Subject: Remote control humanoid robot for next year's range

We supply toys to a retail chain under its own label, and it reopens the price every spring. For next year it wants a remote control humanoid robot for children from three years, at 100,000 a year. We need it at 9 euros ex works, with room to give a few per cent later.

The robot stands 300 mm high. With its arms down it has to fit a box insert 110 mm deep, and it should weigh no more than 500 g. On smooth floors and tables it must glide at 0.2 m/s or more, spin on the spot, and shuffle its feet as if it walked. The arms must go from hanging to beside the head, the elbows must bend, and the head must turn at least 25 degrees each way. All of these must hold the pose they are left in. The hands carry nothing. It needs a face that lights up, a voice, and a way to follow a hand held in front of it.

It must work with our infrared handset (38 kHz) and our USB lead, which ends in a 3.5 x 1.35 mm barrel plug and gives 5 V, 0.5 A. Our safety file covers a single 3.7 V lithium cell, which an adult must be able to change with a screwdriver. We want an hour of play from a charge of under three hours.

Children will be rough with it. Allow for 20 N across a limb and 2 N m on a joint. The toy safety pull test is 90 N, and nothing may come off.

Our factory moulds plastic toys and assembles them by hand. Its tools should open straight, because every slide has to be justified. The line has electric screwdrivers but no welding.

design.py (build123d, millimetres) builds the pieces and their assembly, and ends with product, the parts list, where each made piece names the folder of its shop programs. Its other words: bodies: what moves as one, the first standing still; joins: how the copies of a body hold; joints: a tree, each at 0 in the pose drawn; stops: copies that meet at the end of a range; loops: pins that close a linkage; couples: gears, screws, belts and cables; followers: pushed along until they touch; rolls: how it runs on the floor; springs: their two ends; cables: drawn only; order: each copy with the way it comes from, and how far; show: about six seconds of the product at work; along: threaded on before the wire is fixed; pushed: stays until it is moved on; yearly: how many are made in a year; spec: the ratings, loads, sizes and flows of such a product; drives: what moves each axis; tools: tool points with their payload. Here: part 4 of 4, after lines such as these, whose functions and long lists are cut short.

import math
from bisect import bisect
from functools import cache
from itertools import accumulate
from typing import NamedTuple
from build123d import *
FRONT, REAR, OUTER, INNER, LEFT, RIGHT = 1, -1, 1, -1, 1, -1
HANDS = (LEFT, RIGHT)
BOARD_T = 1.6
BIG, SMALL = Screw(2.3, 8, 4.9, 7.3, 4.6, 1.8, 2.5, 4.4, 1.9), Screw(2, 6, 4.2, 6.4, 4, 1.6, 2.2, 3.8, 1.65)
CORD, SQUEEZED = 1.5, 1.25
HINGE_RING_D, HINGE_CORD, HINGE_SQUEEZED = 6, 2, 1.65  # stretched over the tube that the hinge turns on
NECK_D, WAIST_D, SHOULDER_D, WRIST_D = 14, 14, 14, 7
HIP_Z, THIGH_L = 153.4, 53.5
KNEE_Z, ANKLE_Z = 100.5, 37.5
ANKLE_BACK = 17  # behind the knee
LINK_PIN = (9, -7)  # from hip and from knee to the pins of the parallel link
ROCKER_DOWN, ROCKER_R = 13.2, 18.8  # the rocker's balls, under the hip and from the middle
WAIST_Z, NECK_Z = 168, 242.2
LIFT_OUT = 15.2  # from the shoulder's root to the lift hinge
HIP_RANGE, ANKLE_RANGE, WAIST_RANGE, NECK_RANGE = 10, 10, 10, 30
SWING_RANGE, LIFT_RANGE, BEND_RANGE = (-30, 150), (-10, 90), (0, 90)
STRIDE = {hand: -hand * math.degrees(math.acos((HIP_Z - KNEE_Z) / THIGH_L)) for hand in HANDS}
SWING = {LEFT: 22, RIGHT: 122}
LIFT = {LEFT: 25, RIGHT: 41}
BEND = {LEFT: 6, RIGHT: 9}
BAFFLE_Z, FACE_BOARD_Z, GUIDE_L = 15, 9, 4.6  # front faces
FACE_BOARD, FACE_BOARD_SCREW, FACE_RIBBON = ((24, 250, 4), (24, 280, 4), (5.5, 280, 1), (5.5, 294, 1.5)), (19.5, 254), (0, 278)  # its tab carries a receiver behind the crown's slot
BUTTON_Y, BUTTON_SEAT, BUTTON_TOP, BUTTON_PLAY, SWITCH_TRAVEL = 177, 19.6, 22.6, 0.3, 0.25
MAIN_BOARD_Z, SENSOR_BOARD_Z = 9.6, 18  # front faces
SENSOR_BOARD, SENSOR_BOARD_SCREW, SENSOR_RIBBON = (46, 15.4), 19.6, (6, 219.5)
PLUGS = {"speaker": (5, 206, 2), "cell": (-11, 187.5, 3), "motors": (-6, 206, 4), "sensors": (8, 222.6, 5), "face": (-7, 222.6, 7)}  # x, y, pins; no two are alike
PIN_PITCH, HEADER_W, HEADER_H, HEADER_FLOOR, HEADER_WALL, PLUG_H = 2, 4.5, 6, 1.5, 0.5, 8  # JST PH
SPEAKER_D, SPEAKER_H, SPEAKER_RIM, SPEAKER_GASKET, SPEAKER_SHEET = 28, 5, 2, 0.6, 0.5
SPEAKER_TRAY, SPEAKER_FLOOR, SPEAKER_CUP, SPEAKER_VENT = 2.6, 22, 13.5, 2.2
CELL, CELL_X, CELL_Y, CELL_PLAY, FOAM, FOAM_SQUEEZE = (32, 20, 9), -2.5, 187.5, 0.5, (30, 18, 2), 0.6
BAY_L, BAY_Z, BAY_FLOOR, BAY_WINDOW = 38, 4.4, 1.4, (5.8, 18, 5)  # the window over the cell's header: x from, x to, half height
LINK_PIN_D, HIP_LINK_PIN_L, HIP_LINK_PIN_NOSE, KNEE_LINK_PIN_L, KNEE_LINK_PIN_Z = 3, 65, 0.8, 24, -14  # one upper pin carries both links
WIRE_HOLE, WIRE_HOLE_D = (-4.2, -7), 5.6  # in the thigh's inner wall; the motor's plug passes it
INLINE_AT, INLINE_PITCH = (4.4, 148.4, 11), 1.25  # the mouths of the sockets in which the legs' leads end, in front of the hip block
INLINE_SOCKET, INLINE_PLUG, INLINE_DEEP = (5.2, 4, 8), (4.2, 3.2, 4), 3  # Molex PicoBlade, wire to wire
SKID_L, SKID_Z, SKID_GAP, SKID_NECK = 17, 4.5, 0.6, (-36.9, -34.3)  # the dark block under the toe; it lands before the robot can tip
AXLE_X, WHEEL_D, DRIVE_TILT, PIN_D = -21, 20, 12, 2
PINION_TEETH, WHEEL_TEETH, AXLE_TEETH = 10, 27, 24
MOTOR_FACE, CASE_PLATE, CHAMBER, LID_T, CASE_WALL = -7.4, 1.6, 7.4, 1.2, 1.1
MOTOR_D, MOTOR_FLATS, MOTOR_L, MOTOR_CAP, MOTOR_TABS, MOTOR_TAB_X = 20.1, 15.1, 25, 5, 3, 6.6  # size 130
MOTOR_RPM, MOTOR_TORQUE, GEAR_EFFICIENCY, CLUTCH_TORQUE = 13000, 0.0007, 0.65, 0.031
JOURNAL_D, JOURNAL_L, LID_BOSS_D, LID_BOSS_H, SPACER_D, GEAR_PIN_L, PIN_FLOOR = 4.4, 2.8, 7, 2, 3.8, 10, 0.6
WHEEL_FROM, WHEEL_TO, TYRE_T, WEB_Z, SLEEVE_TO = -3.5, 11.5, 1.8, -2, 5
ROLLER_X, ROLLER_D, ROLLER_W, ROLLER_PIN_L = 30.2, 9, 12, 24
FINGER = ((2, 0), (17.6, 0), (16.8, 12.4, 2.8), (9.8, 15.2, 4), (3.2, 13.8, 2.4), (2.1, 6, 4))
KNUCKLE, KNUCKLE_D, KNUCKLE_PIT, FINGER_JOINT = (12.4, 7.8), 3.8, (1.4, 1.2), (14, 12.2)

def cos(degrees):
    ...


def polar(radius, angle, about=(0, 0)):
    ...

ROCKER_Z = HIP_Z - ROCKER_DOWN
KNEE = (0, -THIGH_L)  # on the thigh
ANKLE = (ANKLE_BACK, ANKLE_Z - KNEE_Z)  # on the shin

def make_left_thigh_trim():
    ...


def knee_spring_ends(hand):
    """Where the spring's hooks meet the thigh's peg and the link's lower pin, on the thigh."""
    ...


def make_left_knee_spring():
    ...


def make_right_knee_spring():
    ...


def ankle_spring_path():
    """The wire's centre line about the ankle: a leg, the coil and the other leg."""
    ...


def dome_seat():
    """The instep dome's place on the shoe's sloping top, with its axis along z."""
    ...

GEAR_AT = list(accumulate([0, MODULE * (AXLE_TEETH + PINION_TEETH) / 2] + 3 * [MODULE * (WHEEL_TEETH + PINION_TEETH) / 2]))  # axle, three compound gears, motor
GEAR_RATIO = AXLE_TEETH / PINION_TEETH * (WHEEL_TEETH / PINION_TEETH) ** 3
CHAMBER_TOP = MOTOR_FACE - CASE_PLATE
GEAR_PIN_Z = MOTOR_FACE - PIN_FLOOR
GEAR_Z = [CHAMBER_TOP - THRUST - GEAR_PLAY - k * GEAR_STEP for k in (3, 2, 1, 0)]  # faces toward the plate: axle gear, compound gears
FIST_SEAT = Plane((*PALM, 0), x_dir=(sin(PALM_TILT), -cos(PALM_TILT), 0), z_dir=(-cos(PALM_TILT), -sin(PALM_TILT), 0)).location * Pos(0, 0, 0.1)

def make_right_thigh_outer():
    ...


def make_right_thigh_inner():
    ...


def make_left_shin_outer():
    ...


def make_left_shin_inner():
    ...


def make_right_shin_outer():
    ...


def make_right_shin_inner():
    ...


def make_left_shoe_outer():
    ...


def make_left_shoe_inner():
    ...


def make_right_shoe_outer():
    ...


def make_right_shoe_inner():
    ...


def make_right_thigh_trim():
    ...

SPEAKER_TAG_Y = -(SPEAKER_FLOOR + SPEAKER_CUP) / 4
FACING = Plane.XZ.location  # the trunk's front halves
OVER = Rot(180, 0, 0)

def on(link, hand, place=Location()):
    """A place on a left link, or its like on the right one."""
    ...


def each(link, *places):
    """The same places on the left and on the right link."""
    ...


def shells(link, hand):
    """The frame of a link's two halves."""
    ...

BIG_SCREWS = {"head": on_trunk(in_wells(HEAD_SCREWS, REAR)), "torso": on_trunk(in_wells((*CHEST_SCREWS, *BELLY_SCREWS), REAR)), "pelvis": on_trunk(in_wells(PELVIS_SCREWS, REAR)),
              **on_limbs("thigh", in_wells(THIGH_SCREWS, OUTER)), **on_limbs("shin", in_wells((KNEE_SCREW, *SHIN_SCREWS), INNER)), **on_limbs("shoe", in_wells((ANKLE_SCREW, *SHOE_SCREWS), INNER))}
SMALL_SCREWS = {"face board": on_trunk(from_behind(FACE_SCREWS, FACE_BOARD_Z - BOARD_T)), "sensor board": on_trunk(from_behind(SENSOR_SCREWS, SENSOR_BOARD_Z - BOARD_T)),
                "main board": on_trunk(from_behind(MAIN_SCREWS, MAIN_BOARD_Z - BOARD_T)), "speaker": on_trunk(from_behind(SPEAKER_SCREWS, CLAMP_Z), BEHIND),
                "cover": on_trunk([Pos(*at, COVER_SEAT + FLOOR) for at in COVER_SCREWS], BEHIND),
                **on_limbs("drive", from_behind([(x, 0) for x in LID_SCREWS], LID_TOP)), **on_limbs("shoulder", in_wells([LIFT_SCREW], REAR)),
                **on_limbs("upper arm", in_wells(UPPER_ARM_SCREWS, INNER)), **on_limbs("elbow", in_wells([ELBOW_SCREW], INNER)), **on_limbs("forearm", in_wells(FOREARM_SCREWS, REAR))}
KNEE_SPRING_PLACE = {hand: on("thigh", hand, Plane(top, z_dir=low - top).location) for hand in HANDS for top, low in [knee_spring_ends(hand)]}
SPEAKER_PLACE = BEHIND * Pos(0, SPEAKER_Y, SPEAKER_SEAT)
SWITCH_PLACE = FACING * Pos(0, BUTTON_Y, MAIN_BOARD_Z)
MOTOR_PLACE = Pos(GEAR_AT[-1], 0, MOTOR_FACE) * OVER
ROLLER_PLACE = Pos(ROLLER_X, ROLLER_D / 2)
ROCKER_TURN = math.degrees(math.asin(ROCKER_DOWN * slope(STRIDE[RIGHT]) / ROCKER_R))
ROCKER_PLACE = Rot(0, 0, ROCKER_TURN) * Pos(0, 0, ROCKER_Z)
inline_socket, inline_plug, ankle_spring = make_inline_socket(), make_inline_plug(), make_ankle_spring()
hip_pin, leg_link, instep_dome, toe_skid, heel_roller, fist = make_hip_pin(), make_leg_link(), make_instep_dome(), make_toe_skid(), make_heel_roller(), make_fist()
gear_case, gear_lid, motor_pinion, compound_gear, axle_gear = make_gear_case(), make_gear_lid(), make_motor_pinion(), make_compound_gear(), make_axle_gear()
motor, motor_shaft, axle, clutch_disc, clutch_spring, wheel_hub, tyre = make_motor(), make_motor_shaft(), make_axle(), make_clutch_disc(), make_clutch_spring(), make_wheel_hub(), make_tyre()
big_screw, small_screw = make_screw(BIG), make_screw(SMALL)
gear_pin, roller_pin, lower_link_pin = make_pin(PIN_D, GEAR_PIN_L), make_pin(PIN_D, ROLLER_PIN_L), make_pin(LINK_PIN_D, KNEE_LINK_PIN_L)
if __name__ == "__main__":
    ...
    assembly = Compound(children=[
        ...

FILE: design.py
        shells("thigh", LEFT) * make_left_thigh_trim(),  # Left thigh trim-1
        shells("thigh", RIGHT) * make_right_thigh_outer(),  # Right thigh outer-1
        shells("thigh", RIGHT) * make_right_thigh_inner(),  # Right thigh inner-1
        shells("thigh", RIGHT) * make_right_thigh_trim(),  # Right thigh trim-1
        *[shells("link", hand) * leg_link for hand in HANDS],  # Leg link
        KNEE_SPRING_PLACE[LEFT] * make_left_knee_spring(),  # Left knee spring-1
        KNEE_SPRING_PLACE[RIGHT] * make_right_knee_spring(),  # Right knee spring-1
        shells("shin", LEFT) * make_left_shin_outer(),  # Left shin outer-1
        shells("shin", LEFT) * make_left_shin_inner(),  # Left shin inner-1
        shells("shin", RIGHT) * make_right_shin_outer(),  # Right shin outer-1
        shells("shin", RIGHT) * make_right_shin_inner(),  # Right shin inner-1
        *[place * lower_link_pin for place in each("shin", Pos(*LINK_PIN, KNEE_LINK_PIN_Z))],  # Lower link pin
        shells("shoe", LEFT) * make_left_shoe_outer(),  # Left shoe outer-1
        shells("shoe", LEFT) * make_left_shoe_inner(),  # Left shoe inner-1
        shells("shoe", RIGHT) * make_right_shoe_outer(),  # Right shoe outer-1
        shells("shoe", RIGHT) * make_right_shoe_inner(),  # Right shoe inner-1
        *[place * ankle_spring for place in each("shin", Pos(*ANKLE))],  # Ankle spring
        *[place * instep_dome for place in each("shoe", dome_seat())],  # Instep dome
        *[shells("shoe", hand) * Pos(0, 0, hand * SKID_Z) * toe_skid for hand in HANDS],  # Toe skid
        *[place * heel_roller for place in each("shoe", ROLLER_PLACE)],  # Heel roller
        *[place * roller_pin for place in each("shoe", ROLLER_PLACE * Pos(0, 0, -ROLLER_PIN_L / 2))],  # Roller pin
        *[place * gear_case for place in each("drive")],  # Gear case
        *[place * gear_lid for place in each("drive")],  # Gear lid
        *[place * motor for place in each("drive", MOTOR_PLACE)],  # Motor
        *[place * motor_shaft for place in each("drive", MOTOR_PLACE)],  # Motor shaft
        *[place * motor_pinion for place in each("drive", Pos(GEAR_AT[-1], 0, GEAR_Z[-1]) * OVER)],  # Motor pinion
        *[place * gear_pin for place in each("drive", *(Pos(x, 0, GEAR_PIN_Z) * OVER for x in GEAR_AT[1:4]))],  # Gear pin
        *[place * compound_gear for place in each("drive", *(Pos(x, 0, z) * OVER for x, z in zip(GEAR_AT[1:], GEAR_Z[1:])))],  # Compound gear
        *[place * axle_gear for place in each("drive", Pos(0, 0, GEAR_Z[0]) * OVER)],  # Axle gear
        *[place * axle for place in each("drive")],  # Axle
        *[place * clutch_disc for place in each("drive")],  # Clutch disc
        *[place * clutch_spring for place in each("drive", Pos(0, 0, SLEEVE_TO))],  # Clutch spring
        *[place * wheel_hub for place in each("drive")],  # Wheel hub
        *[place * tyre for place in each("drive")],  # Tyre
        *[place * big_screw for places in BIG_SCREWS.values() for place in places],  # Big screw
        *[place * small_screw for places in SMALL_SCREWS.values() for place in places],  # Small screw
    ])


# ---------------------------------------------------------------- The product

SIDE_NAME, NUMBER = {LEFT: "left", RIGHT: "right"}, {LEFT: 1, RIGHT: 2}
HALVES = {"thigh": ("outer", "inner"), "shin": ("outer", "inner"), "shoe": ("outer", "inner"), "shoulder": ("front", "rear"), "upper arm": ("outer", "inner"), "elbow": ("outer", "inner"), "forearm": ("front", "rear")}
WHITE, BLUE, DARK, BLACK, NATURAL = "#f2f2f5 plastic", "#2a9fd8 paint", "#303032 plastic", "#141414 plastic", "#ece8dc plastic"
POM = "acetal (POM)"
X, Y, Z = (Vector(way) for way in ((1, 0, 0), (0, 1, 0), (0, 0, 1)))
SPEAKER = [f"Speaker {part}-1" for part in ("basket", "cone", "gasket", "terminals")]
GUIDES = ["Upper eye light guide-1", "Upper eye light guide-2", "Lower eye light guide-1", "Lower eye light guide-2", "Smile light guide-1"]
PIN_COUNTS = {"Two": 2, "Three": 3, "Four": 4, "Five": 5, "Seven": 7}
HEADER_COPIES, PLUG_COPIES = ([f"{word}-pin {part}-1" for word in PIN_COUNTS] for part in ("header", "plug"))
CELL_PLUG = "Three-pin plug-1"
WIRE_D = 1
BUTTON_TRAVEL = BUTTON_PLAY + SWITCH_TRAVEL


def listed(vector):
    return [round(value, 4) for value in vector]


def made(name, material, finish, folder=None, **more):
    return {name: {"folder": folder or name.lower().replace(" ", "_"), "material": material, "finish": finish, **more}}


def bought(name, what, material, finish, grams, **more):
    return {name: {"bought": what, "material": material, "finish": finish, "grams": grams, **more}}


def copies(piece, count):
    return [f"{piece}-{k + 1}" for k in range(count)]


def one(piece, hand):
    return f"{piece}-{NUMBER[hand]}"


def three(piece, hand):
    return copies(piece, 3 * NUMBER[hand])[-3:]


def half_name(link, hand, k):
    return f"{SIDE_NAME[hand].title()} {link} {HALVES[link][k]}-1"


def trim_name(hand):
    return f"{SIDE_NAME[hand].title()} thigh trim-1"


def knee_spring_name(hand):
    return f"{SIDE_NAME[hand].title()} knee spring-1"


def screws(*where):
    """The copies that one entry of the screw tables stands for."""
    key = where if len(where) > 1 else where[0]
    piece, table = ("Big screw", BIG_SCREWS) if key in BIG_SCREWS else ("Small screw", SMALL_SCREWS)
    return [name for name, owner in zip(copies(piece, sum(map(len, table.values()))), (owner for owner, places in table.items() for _ in places)) if owner == key]


def sided(name, hand):
    return f"{SIDE_NAME[hand]} {name}"


def limb_bodies(hand):
    own = lambda *pieces: [one(piece, hand) for piece in pieces]
    link = lambda name: [half_name(name, hand, 0), half_name(name, hand, 1), *screws(name, hand)]
    bodies = {"thigh": [*link("thigh"), trim_name(hand), knee_spring_name(hand)], "link": own("Leg link"), "shin": [*link("shin"), *own("Lower link pin", "Ankle spring")],
              "shoe": [*link("shoe"), *screws("drive", hand), *three("Gear pin", hand), *own("Instep dome", "Toe skid", "Roller pin", "Gear case", "Gear lid", "Motor")],
              "wheel": own("Axle", "Axle gear", "Clutch disc", "Clutch spring", "Wheel hub", "Tyre"),  # hub and tyre slip on the axle when the clutch is forced
              "roller": own("Heel roller"), "rotor": own("Motor shaft", "Motor pinion"),
              **{f"gear {k + 1}": [gear] for k, gear in enumerate(three("Compound gear", hand))},
              "shoulder": [*link("shoulder"), *own("Shoulder ring", "Lift ring")], "upper arm": link("upper arm"), "elbow": [*link("elbow"), *own("Elbow ring")],
              "forearm": [*link("forearm"), *own("Wrist ring", "Fist")]}
    return {sided(name, hand): members for name, members in bodies.items()}


def hinge(name, parent, child, at, axis, **more):
    return {"name": name, "type": "hinge", "on": parent, "moves": child, "at": listed(at), "axis": listed(axis), **more}


def from_pose(limits, angle):
    return [round(limit - angle, 2) for limit in limits]


def limb_joints(hand):
    def joint(name, parent, child, frame, turn=1, **more):
        """A hinge about the frame's z axis, which turns alike on both sides."""
        plane = Plane(frame)
        return hinge(sided(name, hand), parent if parent in ("pelvis", "torso") else sided(parent, hand), sided(child, hand), plane.origin, plane.z_dir * (turn * hand), **more)

    stride, along_y = from_pose((-HIP_RANGE, HIP_RANGE), STRIDE[hand]), Rot(-90, 0, 0)
    return [joint("hip", "pelvis", "thigh", on("thigh", hand), -1, range=stride, holds_by="load"),  # the legs swing as one shoe drives ahead of the other, and stand by the gears' drag
            joint("link", "pelvis", "link", on("link", hand), -1, range=stride),
            joint("knee", "thigh", "shin", on("shin", hand), range=stride),
            joint("ankle", "shin", "shoe", on("shoe", hand, Pos(ANKLE_BACK, ANKLE_Z)), range=[-ANKLE_RANGE, ANKLE_RANGE], lifted=True),  # its spring keeps it level on the floor; it gives when the lifted robot's shoe is bent
            joint("wheel", "shoe", "wheel", on("drive", hand)),
            *(joint(name, "shoe", name, on("drive", hand, Pos(x, 0, CHAMBER_TOP))) for name, x in zip(("gear 1", "gear 2", "gear 3", "rotor"), GEAR_AT[1:])),
            joint("roller", "shoe", "roller", on("shoe", hand, ROLLER_PLACE)),
            joint("swing", "torso", "shoulder", on("shoulder", hand, along_y), -1, range=from_pose(SWING_RANGE, SWING[hand]), holds_by=[one("Shoulder ring", hand), "Chest-1"]),
            joint("lift", "shoulder", "upper arm", on("shoulder", hand, Pos(0, LIFT_OUT)), range=from_pose(LIFT_RANGE, LIFT[hand]), holds_by=[one("Lift ring", hand), half_name("upper arm", hand, 0)]),
            joint("elbow", "upper arm", "elbow", on("elbow", hand), -1, range=from_pose(BEND_RANGE, BEND[hand]), holds_by=[one("Elbow ring", hand), half_name("upper arm", hand, 1)]),
            joint("wrist", "elbow", "forearm", on("forearm", hand, along_y), holds_by=[one("Wrist ring", hand), half_name("elbow", hand, 0)])]


def limb_stops(hand):
    meeting = {"hip": 2 * [(half_name("thigh", hand, 1), "Upper link pin-1")], "ankle": 2 * [(half_name("shoe", hand, 0), half_name("shin", hand, 0))],
               "swing": 2 * [(half_name("shoulder", hand, 0), "Back-1")], "lift": [(half_name("upper arm", hand, k), half_name("shoulder", hand, 0)) for k in (1, 0)],
               "elbow": 2 * [(half_name("elbow", hand, 0), half_name("upper arm", hand, 0))]}
    ranges = {joint["name"]: joint.get("range") for joint in limb_joints(hand)}
    return [{"joint": sided(name, hand), "at": end, "between": list(pair)} for name, pairs in meeting.items() for end, pair in zip(ranges[sided(name, hand)], pairs)]


def limb_loops(hand):
    thigh, ball = Plane(on("thigh", hand)), (ROCKER_PLACE * Pos(hand * ROCKER_R, 0)).position
    along = thigh.y_dir * (hand * ROCKER_DOWN * (1 / cos(STRIDE[hand]) - 1)) + X * (hand * ROCKER_R * (1 - cos(ROCKER_TURN)))  # toward mid-stride the ball goes up its slot and deeper into it
    return [{"between": [sided("link", hand), sided("shin", hand)], "at": listed(on("link", hand, Pos(*KNEE)).position), "axis": listed(X)},
            {"between": [sided("thigh", hand), "rocker"], "type": "slot", "at": listed(ball), "axis": listed(X), "along": listed(along.normalized())}]


def limb_springs(hand):
    top, low = (listed(on("thigh", hand, Pos(end)).position) for end in knee_spring_ends(hand))
    first, _, last = ankle_spring_path()
    tips = [listed((on("shin", hand, Pos(*ANKLE)) * Pos(tip)).position) for tip in (first @ 0, last @ 1)]
    return [{"copy": knee_spring_name(hand), "from": [sided("thigh", hand), top], "to": [sided("shin", hand), low]},
            {"copy": one("Ankle spring", hand), "from": [sided("shin", hand), tips[0]], "to": [sided("shoe", hand), tips[1]], "window": True}]


def gear_train(hand):
    joints, members = ("wheel", "gear 1", "gear 2", "gear 3", "rotor"), (one("Axle gear", hand), *three("Compound gear", hand), one("Motor pinion", hand))
    return [{"follows": sided(joints[k + 1], hand), "drive": sided(joints[k], hand), "ratio": -teeth / PINION_TEETH, "between": [members[k + 1], members[k]]} for k, teeth in enumerate((AXLE_TEETH, *3 * [WHEEL_TEETH]))]


def limb_joins(hand):
    """Hip pin, axle and motor shaft are knurled where they are gripped; the tyre is stretched on."""
    pressed = (("Hip pin", "Hip block-1"), ("Motor pinion", one("Motor shaft", hand)), ("Axle gear", one("Axle", hand)), ("Clutch disc", one("Axle", hand)), ("Tyre", one("Wheel hub", hand)),
               ("Inline plug", one("Inline socket", hand)))
    return [*([one(piece, hand), other, "press"] for piece, other in pressed), [trim_name(hand), half_name("thigh", hand, 0), "glue"], [half_name("elbow", hand, 1), half_name("elbow", hand, 0), "glue"]]


def put(names, way=None, travel=40):
    return {"put": [names] if isinstance(names, str) else list(names), **({"from": listed(way), "travel": travel} if way else {})}


def group(name, *steps):
    return {"group": name, "steps": list(steps)}


def leg_order(hand):
    own, out, name = (lambda piece: one(piece, hand)), X * hand, (lambda what: sided(what, hand))
    half = lambda link, k: half_name(link, hand, k)
    return [group(name("wheel"), put(own("Wheel hub")), put(own("Tyre"), out), put(own("Clutch spring"), out), put(own("Axle"), out), put(own("Clutch disc"), -out)),
            group(name("drive"), put(own("Gear case")), put(three("Gear pin", hand), -out), put([own("Motor"), own("Motor shaft")], out), put(own("Motor pinion"), -out),
                  *(put(gear, -out) for gear in reversed(three("Compound gear", hand))), put("@" + name("wheel"), out), put(own("Axle gear"), -out), put(own("Gear lid"), -out), put(screws("drive", hand), -out)),
            group(name("shank"), put(half("shin", 0)), put(own("Lower link pin"), -out), put(own("Ankle spring"), -out), put(half("thigh", 0), -out), put(knee_spring_name(hand), -out), put(own("Leg link"), -out),
                  put(half("thigh", 1), -out), put(screws("thigh", hand), out), put(half("shin", 1), -out), put(screws("shin", hand), -out)),
            group(name("leg"), put(half("shoe", 0)), put("@" + name("drive"), -out, 60), put(own("Roller pin"), -out), put(own("Heel roller"), -out), put(own("Instep dome"), -out), put(own("Toe skid"), -out), put("@" + name("shank"), -out, 60),
                  put(half("shoe", 1), -out), put(screws("shoe", hand), -out))]


def arm_order(hand):
    own, name, half = (lambda piece: one(piece, hand)), (lambda what: sided(what, hand)), (lambda link, k: half_name(link, hand, k))
    forearm, upper, fork, housing = (Plane(on(link, hand)) for link in ("forearm", "upper arm", "elbow", "shoulder"))
    return [group(name("forearm"), put(half("forearm", 0)), put(own("Fist"), -forearm.z_dir), put(half("forearm", 1), -forearm.z_dir), put(screws("forearm", hand), -forearm.z_dir), put(own("Wrist ring"), forearm.y_dir * hand)),
            group(name("upper arm"), put(half("upper arm", 0)), put(half("upper arm", 1), -upper.z_dir), put(screws("upper arm", hand), -upper.z_dir)),
            group(name("elbow tube"), put(half("elbow", 1)), put(own("Elbow ring"), fork.z_dir)),
            group(name("limb"), put(half("elbow", 0)), put("@" + name("forearm"), -fork.z_dir), put("@" + name("upper arm"), -fork.z_dir), put("@" + name("elbow tube"), -fork.z_dir), put(screws("elbow", hand), -fork.z_dir)),
            group(name("lift tube"), put(half("shoulder", 1)), put(own("Lift ring"), housing.z_dir)),
            group(name("arm"), put(half("shoulder", 0)), put("@" + name("limb"), -housing.z_dir), put("@" + name("lift tube"), -housing.z_dir), put(screws("shoulder", hand), -housing.z_dir),
                  put(own("Shoulder ring"), housing.y_dir * -hand))]


def cable(finish, *runs):
    """A lead through runs of (body, frame, points)."""
    stations = [(name, (frame * Pos(*point)).position) for name, frame, points in runs for point in points]
    heading = lambda k: ((stations[min(k + 1, len(stations) - 1)][1] - stations[k][1]).normalized() if k < len(stations) - 1 else Vector()) + ((stations[k][1] - stations[k - 1][1]).normalized() if k else Vector())
    return {"d": WIRE_D, "finish": finish, "through": [[name, listed(at), listed(heading(k).normalized())] for k, (name, at) in enumerate(stations)]}


POLES = {1: "red plastic", -1: "black plastic"}
PLUG_TOP = MAIN_BOARD_Z - BOARD_T - PLUG_H


def from_plug(name, pole=0):
    x, y, _ = PLUGS[name]
    return [(x + pole * PIN_PITCH / 2, y, PLUG_TOP)]


def motor_leads(hand, pole):
    """From the main board through the waist to a socket in the pelvis; from its plug down the leg to a terminal of the motor."""
    apart, limb = 0.6 * pole, lambda link, points: (sided(link, hand), shells(link, hand), [(x, y, hand * z) for x, y, z in points])
    (start,), (x, mouth, z) = from_plug("motors", hand * (2 + pole)), INLINE_AT
    contact, close = hand * (x + pole * INLINE_PITCH / 2), hand * (2.2 + apart)
    tab = polar(GEAR_AT[-1] + pole * MOTOR_TAB_X, DRIVE_TILT, (AXLE_X, WHEEL_D / 2))
    to_tab = [(3.4, 25.6, 14), (8, 24.4, 18.4), (15, 24, 19)] if pole > 0 else [(2.2, 22, 13), (3.6, 18.4, 17.6)]
    return [cable(POLES[pole],
                  ("torso", FACING, [start, (start[0], 204.8, -3), (start[0] + 1, 202, -1.8), (close - 2, 196, 1), (close, 188, 1.5), (close, 177, 1.5), (close, 168, 1.8)]),
                  ("pelvis", FACING, [(close, 161.6, 2.4), (hand * (3.2 + apart), 159.6, 6), (contact, 159.2, z - 1.2), (contact, mouth + INLINE_SOCKET[2], z)])),
            cable(POLES[pole],
                  ("pelvis", FACING, [(contact, mouth + INLINE_DEEP - INLINE_PLUG[2], z), (contact + hand, 144.8 + apart, z - 1), (hand * 9.4, 145.4 + apart, 6), (hand * 15, 146.4 + apart, 4.6)]),
                  limb("thigh", [(WIRE_HOLE[0], WIRE_HOLE[1] + apart, -12), (-7 + apart, -12, -4), (-9.4 + apart, -23, -2), (-8 + apart, -40, 0), (-8 + apart, -THIGH_L, 0)]),
                  limb("shin", [(-6 + apart, -14, 0), (2 + apart, -36, 0), (2 + apart, -58, 0), (2 + apart, -69, 0)]),
                  limb("shoe", [(2 + apart, 26.6, 4), *to_tab, (*tab, MOTOR_FACE + MOTOR_L + MOTOR_TABS / 2)]))]


def speaker_lead(pole):
    """Its loop lets the back lie beside the chest while the plug goes in."""
    tag = (SPEAKER_PLACE * Pos(-1.35 * pole, SPEAKER_TAG_Y, -SPEAKER_TRAY - SPEAKER_SHEET - 0.8)).position
    loop = [(x, y, z + 0.6 * pole) for x, y, z in ((11, 205.4, -6.6), (19, 207, -7), (21, 213, -7.4), (15, 217.4, -8), (0, 217.6, -8.6), (-12, 217, -9), (-16, 212, -9.6), (-12, 206.6, -10.4), (-5, 206.4, -11.4))]
    return cable(POLES[pole], ("torso", FACING, [*from_plug("speaker", pole), (6 + pole, 206, -4), *loop, (tag.X - 0.6, 207.6, -13.8), (tag.X, tag.Z, -tag.Y)]))


def cell_lead(core):
    """Plus, thermistor or minus: through the window of the bay, and in a loop beside the cell, so that this is plugged in before it is laid down."""
    loop = [(-16.6 + 1.1 * core, CELL_Y + y, z) for y, z in ((-5.5, -7.6), (-5.9, -12.4), (-1.5, -15.6), (4.5, -15), (6.5, -11))]
    middle = -BAY_Z - CELL[2] / 2
    return cable(POLES.get(-core, "white plastic"), ("torso", FACING, [*from_plug("cell", 2 * core), (-12.2 + 1.7 * core, CELL_Y - 0.3 - core, -2.4), (-16.2 + 1.2 * core, CELL_Y - 2.1 - 0.6 * core, -3.6), *loop,
                                                                       (-16.4 + 0.8 * core, CELL_Y + 3 + 0.8 * core, middle), (-CELL_X - CELL[0] / 2, CELL_Y + 1.5 * core, middle)]))


CLOSE = WIRE_D + 0.05  # the pitch of a ribbon's cores


def ribbon(name, *runs):
    """The cores of a ribbon from its plug, through runs of (body, points); a point is (x, y, z, pitch)."""
    count = PLUGS[name][2]
    x, y, z = from_plug(name)[0]
    runs = ((runs[0][0], ((x, y, z, PIN_PITCH), *runs[0][1])), *runs[1:])
    return [cable({0: POLES[1], 1: POLES[-1]}.get(core, "grey plastic"), *((owner, FACING, [(x + (core - count // 2) * pitch, y, z) for x, y, z, pitch in points]) for owner, points in runs)) for core in range(count)]


FACE_CORES = ribbon("face", ("torso", ((-6.8, 224.3, -3.8, 1.8), (-5.8, 227.6, -5.6, 1.6), (-4, 231.4, -5, 1.3), (-1.6, 234.4, -2.2, CLOSE), (0, 238, -0.4, CLOSE))),
                    ("head", ((0, 245, 0, CLOSE), (0, 272, 0.6, CLOSE), (*FACE_RIBBON, FACE_BOARD_Z - BOARD_T, PIN_PITCH))))
SENSOR_CORES = ribbon("sensors", ("torso", ((7.8, 223.8, -3.8, 1.8), (7.4, 226.6, -6, 1.6), (7, 230, -5.8, 1.3), (7, 232.4, -3, CLOSE), (7, 233, 1, CLOSE), (7, 232.4, 5.6, CLOSE), (7, 230.4, 9.6, CLOSE),
                                            (6.8, 226.8, 11.4, CLOSE), (6.4, 223.9, 12.1, 1.5), (6.2, 221.2, 13.7, 1.8), (*SENSOR_RIBBON, SENSOR_BOARD_Z - BOARD_T, PIN_PITCH))))

HAND_PUSH, HAND_TWIST, PULL_TEST = 20, 2, 90  # N across a limb and N m on a joint from a child's hand; N in the pull test for toys
LOADED_RPM = MOTOR_RPM * 0.8 / GEAR_RATIO

product = {
    "name": "Remote-controlled toy humanoid robot",
    "yearly": 100000,

    "pieces": {name: entry for piece in (
        *(made(name, "ABS", WHITE) for name in ("Pelvis front", "Pelvis rear", "Chest", "Back", "Head front", "Head rear", "Ear", "Fist", "Cell cover", "Speaker clamp")),
        *(made(half_name(link, hand, k)[:-2], "ABS", BLUE if link == "shoulder" else WHITE) for link in HALVES for hand in HANDS for k in (0, 1)),
        *(made(name, "ABS", BLUE) for name in ("Left thigh trim", "Right thigh trim", "Instep dome")),
        *(made(name, "ABS", DARK) for name in ("Belly panel", "Power button")),
        *(made(name, "ABS", BLACK) for name in ("Sensor bezel", "Face baffle", "Gear case", "Gear lid", "Wheel hub")),
        *(made(name, POM, NATURAL) for name in ("Rocker", "Motor pinion", "Compound gear", "Axle gear", "Clutch disc")),
        *(made(name, POM, BLACK) for name in ("Heel roller", "Toe skid")),
        made("Hip block", "PA6-GF30", NATURAL),
        made("Antenna ear", "PC", WHITE),
        made("Tyre", "TPE", "black rubber"),
        made("Visor", "PC", "black clear"),
        made("Upper eye light guide", "PC", "#1e96e6 plastic", "eye_light_guide"),
        made("Lower eye light guide", "PC", "#5fd896 plastic", "eye_light_guide"),
        made("Smile light guide", "PC", "#ffa018 plastic"),
        *(made(name, "FR4", "green plastic") for name in ("Main board", "Sensor board", "Face board")),
        made("Hip pin", "bolt steel 23MnB4", "zinc steel"),
        made("Axle", "cold-heading steel C10C", "zinc steel"),
        made("Leg link", "mild steel S235", "zinc steel"),
        *(made(name, "spring steel", "steel") for name in ("Clutch spring", "Left knee spring", "Right knee spring", "Ankle spring")),
        *({name: {"bought": f"TAPPING {size.d}x{size.length}"}} for name, size in (("Big screw", BIG), ("Small screw", SMALL))),
        *({name: {"bought": f"ISO2338 {PIN_D}x{length}"}} for name, length in (("Gear pin", GEAR_PIN_L), ("Roller pin", ROLLER_PIN_L))),
        *(bought(name, f"hardened and ground dowel pin {LINK_PIN_D} x {length}, 60 HRC", "bearing steel 100Cr6", "steel", grams) for name, length, grams in (("Upper link pin", HIP_LINK_PIN_L, 3.6), ("Lower link pin", KNEE_LINK_PIN_L, 1.3))),
        *({f"{name} ring": {"bought": f"ORING {bore}x{CORD}"}} for name, bore in (("Neck", NECK_D), ("Waist", WAIST_D), ("Shoulder", SHOULDER_D), ("Wrist", WRIST_D))),
        *({f"{name} ring": {"bought": f"ORING {HINGE_RING_D}x{HINGE_CORD}"}} for name in ("Lift", "Elbow")),
        *(bought(name, "small brushed DC motor 130, 3.7 V, 13000 rpm, with knurled shaft", "steel", finish, grams) for name, finish, grams in (("Motor", "zinc steel", 16.6), ("Motor shaft", "steel", 0.27))),
        *(bought(f"Speaker {name}", "small loudspeaker 28 x 5, 8 ohm, 0.5 W", material, finish, grams, flexible=name == "cone") for name, material, finish, grams in
          (("basket", "zinc steel", "zinc steel", 5.2), ("cone", "paper or polyester film", "black", 0.16), ("gasket", "grey board", "grey", 0.08), ("terminals", "epoxy board with solder pads", "green", 0.03))),
        *(bought(name, "tactile switch 6 x 6 x 7, through-hole, 1.6 N", material, finish, grams) for name, material, finish, grams in (("Switch body", "pa6", "black plastic", 0.25), ("Switch plunger", "pom", "grey plastic", 0.06))),
        bought("Charge socket", "upright DC barrel socket 3.5 x 1.35 for boards, 12 V 1 A", "pa6", "black plastic", 0.7),
        bought("Infrared emitter", "infrared emitter 5 mm, 940 nm, 100 mA", "epoxy", BLACK, 0.3),
        bought("Infrared receiver", "infrared receiver 38 kHz in a 5 mm case, 2.7 to 5.5 V", "epoxy", BLACK, 0.3),
        *(bought(f"{word}-pin {part}", f"JST PH {part}, {pins} pins, 2 A", "pa6", NATURAL, 0.05 * pins) for word, pins in PIN_COUNTS.items() for part in ("header", "plug")),
        *(bought(f"Inline {part}", f"Molex PicoBlade wire-to-wire {part}, 2 pins, 1 A", "pa6", NATURAL, grams) for part, grams in (("socket", 0.12), ("plug", 0.05))),
        bought("Cell", "lithium polymer cell 902030, 3.7 V, 500 mAh, 10 C, with protection board and a 10k thermistor on its third lead", "lithium polymer", "aluminium", 12),
        bought("Foam pad", "self-adhesive foam pad 30 x 18 x 2", "foam", "black", 0.1),
    ) for name, entry in piece.items()},
    "bodies": {
        "pelvis": ["Pelvis front-1", "Pelvis rear-1", "Hip block-1", *copies("Hip pin", 2), "Upper link pin-1", *copies("Inline socket", 2), *copies("Inline plug", 2), *screws("pelvis")],
        "rocker": ["Rocker-1"],
        "torso": ["Chest-1", "Belly panel-1", "Back-1", "Waist ring-1", *copies("Sensor bezel", 3), "Sensor board-1", *copies("Infrared emitter", 2), "Infrared receiver-1", "Main board-1", "Switch body-1",
                  "Charge socket-1", *HEADER_COPIES, *PLUG_COPIES, *SPEAKER, "Speaker clamp-1", "Cell-1", "Foam pad-1", "Cell cover-1",
                  *screws("torso"), *screws("sensor board"), *screws("main board"), *screws("speaker"), *screws("cover")],
        "button": ["Power button-1"],
        "plunger": ["Switch plunger-1"],
        "head": ["Head front-1", "Head rear-1", "Neck ring-1", "Visor-1", "Face baffle-1", *GUIDES, "Face board-1", "Ear-1", "Antenna ear-1", *screws("head"), *screws("face board")],
        **limb_bodies(LEFT), **limb_bodies(RIGHT)},
    "joins": [*limb_joins(LEFT), *limb_joins(RIGHT), ["Foam pad-1", "Cell-1", "glue"],
              *([name, "Sensor board-1", "solder"] for name in (*copies("Infrared emitter", 2), "Infrared receiver-1")),
              *([name, "Main board-1", "solder"] for name in ("Switch body-1", "Charge socket-1", *HEADER_COPIES)),
              *([plug, header, "press"] for plug, header in zip(PLUG_COPIES, HEADER_COPIES))],  # the plugs hold by the friction lock that they are sold with
    "joints": [hinge("waist", "pelvis", "torso", Z * WAIST_Z, Z, range=[-WAIST_RANGE, WAIST_RANGE], holds_by=["Waist ring-1", "Pelvis front-1"]),
               hinge("neck", "torso", "head", Z * NECK_Z, Z, range=[-NECK_RANGE, NECK_RANGE], holds_by=["Neck ring-1", "Chest-1"]),
               hinge("rocker", "pelvis", "rocker", Z * ROCKER_Z, Z),
               *({"name": name, "type": "slide", "on": "torso", "moves": name, "at": listed(SWITCH_PLACE.position), "axis": listed(Y), "range": [0, travel]} for name, travel in (("button", BUTTON_TRAVEL), ("plunger", SWITCH_TRAVEL))),
               *limb_joints(LEFT), *limb_joints(RIGHT)],
    "stops": [*({"joint": "waist", "at": way * WAIST_RANGE, "between": ["Belly panel-1", "Pelvis front-1"]} for way in (-1, 1)),
              *({"joint": "neck", "at": way * NECK_RANGE, "between": ["Head front-1", "Chest-1"]} for way in (-1, 1)),
              {"joint": "button", "at": 0, "between": ["Power button-1", "Belly panel-1"]}, {"joint": "plunger", "at": SWITCH_TRAVEL, "between": ["Switch plunger-1", "Switch body-1"]},
              *limb_stops(LEFT), *limb_stops(RIGHT)],
    "followers": [{"joint": "plunger", "between": ["Switch plunger-1", "Power button-1"], "pushed": True}],  # the switch's own dome brings plunger and button back
    "loops": [*limb_loops(LEFT), *limb_loops(RIGHT)],
    "springs": [*limb_springs(LEFT), *limb_springs(RIGHT)],
    "couples": [*gear_train(LEFT), *gear_train(RIGHT)],
    "drives": [{"joint": sided("wheel", hand), "by": [one("Motor", hand), one("Motor shaft", hand)], "rated": round(MOTOR_TORQUE * GEAR_RATIO * GEAR_EFFICIENCY, 3), "peak": CLUTCH_TORQUE, "speed": round(6 * LOADED_RPM)} for hand in HANDS],
    "tools": [{"on": one("Fist", hand), "at": listed(on("forearm", hand, FIST_SEAT * Pos(FINGER[1][0], 0, KNUCKLE[1])).position), "payload_kg": 0} for hand in HANDS],  # closed fists carry nothing
    "rolls": {"along": listed(-Y), "wheels": [[sided(name, hand), one(piece, hand)] for hand in HANDS for name, piece in (("wheel", "Tyre"), ("roller", "Heel roller"))]},
    # Rails: the cell gives 3.7 V and up to 5 A, through its own protection board, a 2.6 A polyfuse and a load switch; behind that a regulator makes 3 V for controller, memory and sensors.
    # The button closes the load switch and the controller holds it; when that lets go, or is reset by its watchdog, only the cell's own protection draws current.
    # The charge socket takes 5 V, 0.5 A from USB; a diode and a cut-off shut out a reversed adapter and one of 6 to 20 V. The charger gives 0.29 A, has a timer, watches the cell's thermistor and lights a red lamp behind the smile.
    # While the lead is in, the load switch is held open and the bridges asleep. The cell is changed through the screwed cover in the back.
    # Each motor (0.2 A gliding, 0.45 A at its rating, held to 1 A) hangs on one bridge of the DRV8847 and a red and a black lead of 26 AWG through waist, a connector in the pelvis, hip, knee and ankle.
    # The speaker (0.3 A) hangs on the amplifier and its own two leads. A ribbon of seven goes through the neck to the face lamps and the handset's receiver, one of five to the chest's emitters and receiver.
    # There are no brakes, encoders or fans.
    "cables": [*(lead for hand in HANDS for pole in POLES for lead in motor_leads(hand, pole)), *map(speaker_lead, POLES), *map(cell_lead, (-1, 0, 1)), *FACE_CORES, *SENSOR_CORES],
    # Each plug comes on its lead. A leg's lead is laid in as the leg is closed, and the torso's hangs out of the waist; the two are plugged together in the open pelvis.
    "order": [*leg_order(LEFT), *leg_order(RIGHT), *arm_order(LEFT), *arm_order(RIGHT),
              group("face", put("Face baffle-1"), put(GUIDES, Y), put("Face board-1", Y), put(screws("face board"), Y)),
              group("head", put("Head front-1"), put("Visor-1", Y), put("@face", Y), put(["Ear-1", "Antenna ear-1"], Y), put("Head rear-1", Y), put(screws("head"), Y), put("Neck ring-1", -Z)),
              group("sensors", put("Sensor board-1"), put([*copies("Infrared emitter", 2), "Infrared receiver-1"], -Y)),
              group("controls", put("Main board-1"), put(["Switch body-1", "Switch plunger-1"], -Y), put("Charge socket-1", -Y), put(HEADER_COPIES, Y)),
              group("back", put("Back-1"), put(SPEAKER, -Y), put("Speaker clamp-1", -Y), put(screws("speaker"), -Y)),
              group("torso", put("Chest-1"), put(copies("Sensor bezel", 3), Y), put("@sensors", Y), put(screws("sensor board"), Y), put("Belly panel-1", Y), put("Power button-1", Y), put("@controls", Y),
                    put(screws("main board"), Y), put([plug for plug in PLUG_COPIES if plug != CELL_PLUG], Y), put("@head", Y, 70), put("@left arm", Y, 70), put("@right arm", Y, 120), put("@back", Y, 60),
                    put(screws("torso"), Y), put("Waist ring-1", -Z)),
              group("legs", put("Hip block-1"), put("Upper link pin-1", X, 70), put("Rocker-1", -Z), put("@left leg", X, 60), put("Hip pin-1", X), put("@right leg", -X, 60), put("Hip pin-2", -X),
                    *(put(trim_name(hand), X * hand) for hand in HANDS)),
              put("Pelvis rear-1"), put("@legs", -Y, 90), put("@torso", -Y, 120), put(copies("Inline socket", 2), -Y), {"put": copies("Inline plug", 2), "path": [listed(-Z * (INLINE_DEEP + 0.5)), listed(-Y * 40)]},
              put("Pelvis front-1", -Y), put(screws("pelvis"), Y), put(CELL_PLUG, Y), put("Cell-1", Y), put("Foam pad-1", Y), put("Cell cover-1", Y), put(screws("cover"), Y)],
    "show": [{"move": {"button": BUTTON_TRAVEL - 0.05}, "seconds": 0.2}, {"move": {"button": 0}, "light": True, "seconds": 0.2},
             {"move": {"roll": 30, "left hip": 17, "right swing": -100, "right lift": -25, "left swing": 40, "left elbow": 60, "neck": 25, "waist": 8}, "seconds": 1.3},
             {"move": {"roll": 60, "left hip": 0, "right swing": -60, "right elbow": 60, "left swing": -30, "left elbow": 0, "neck": -25, "waist": -8}, "seconds": 1.3},
             {"move": {"roll": 90, "left hip": 17, "left swing": 100, "left lift": 40, "left wrist": 90, "right lift": 30, "right wrist": 90, "neck": 0, "waist": 0}, "seconds": 1.3},
             {"move": {"roll": 200, "left hip": 0, **{sided(name, hand): 0 for hand in HANDS for name in ("swing", "lift", "elbow", "wrist")}}, "seconds": 1.7}],
    "spec": {"size": [None, None, 300], "grams": 420, "volts": 3.7, "run_hours": 1,
             "loads": [*({"joint": name, "newton_metres": HAND_TWIST} for name in ("neck", "waist", "left swing", "left lift", "left hip", "left knee")),
                       *({"on": name, "newtons": HAND_PUSH, "way": listed(way)} for name, way in (("Fist-1", Y), ("Left shin outer-1", Y), ("Left shoe outer-1", -X), ("Left shoe outer-1", Y), ("Antenna ear-1", X))),
                       *({"on": name, "newtons": PULL_TEST, "way": listed(way)} for name, way in (("Head front-1", Z), ("Left shoe outer-1", -Z)))]},
}
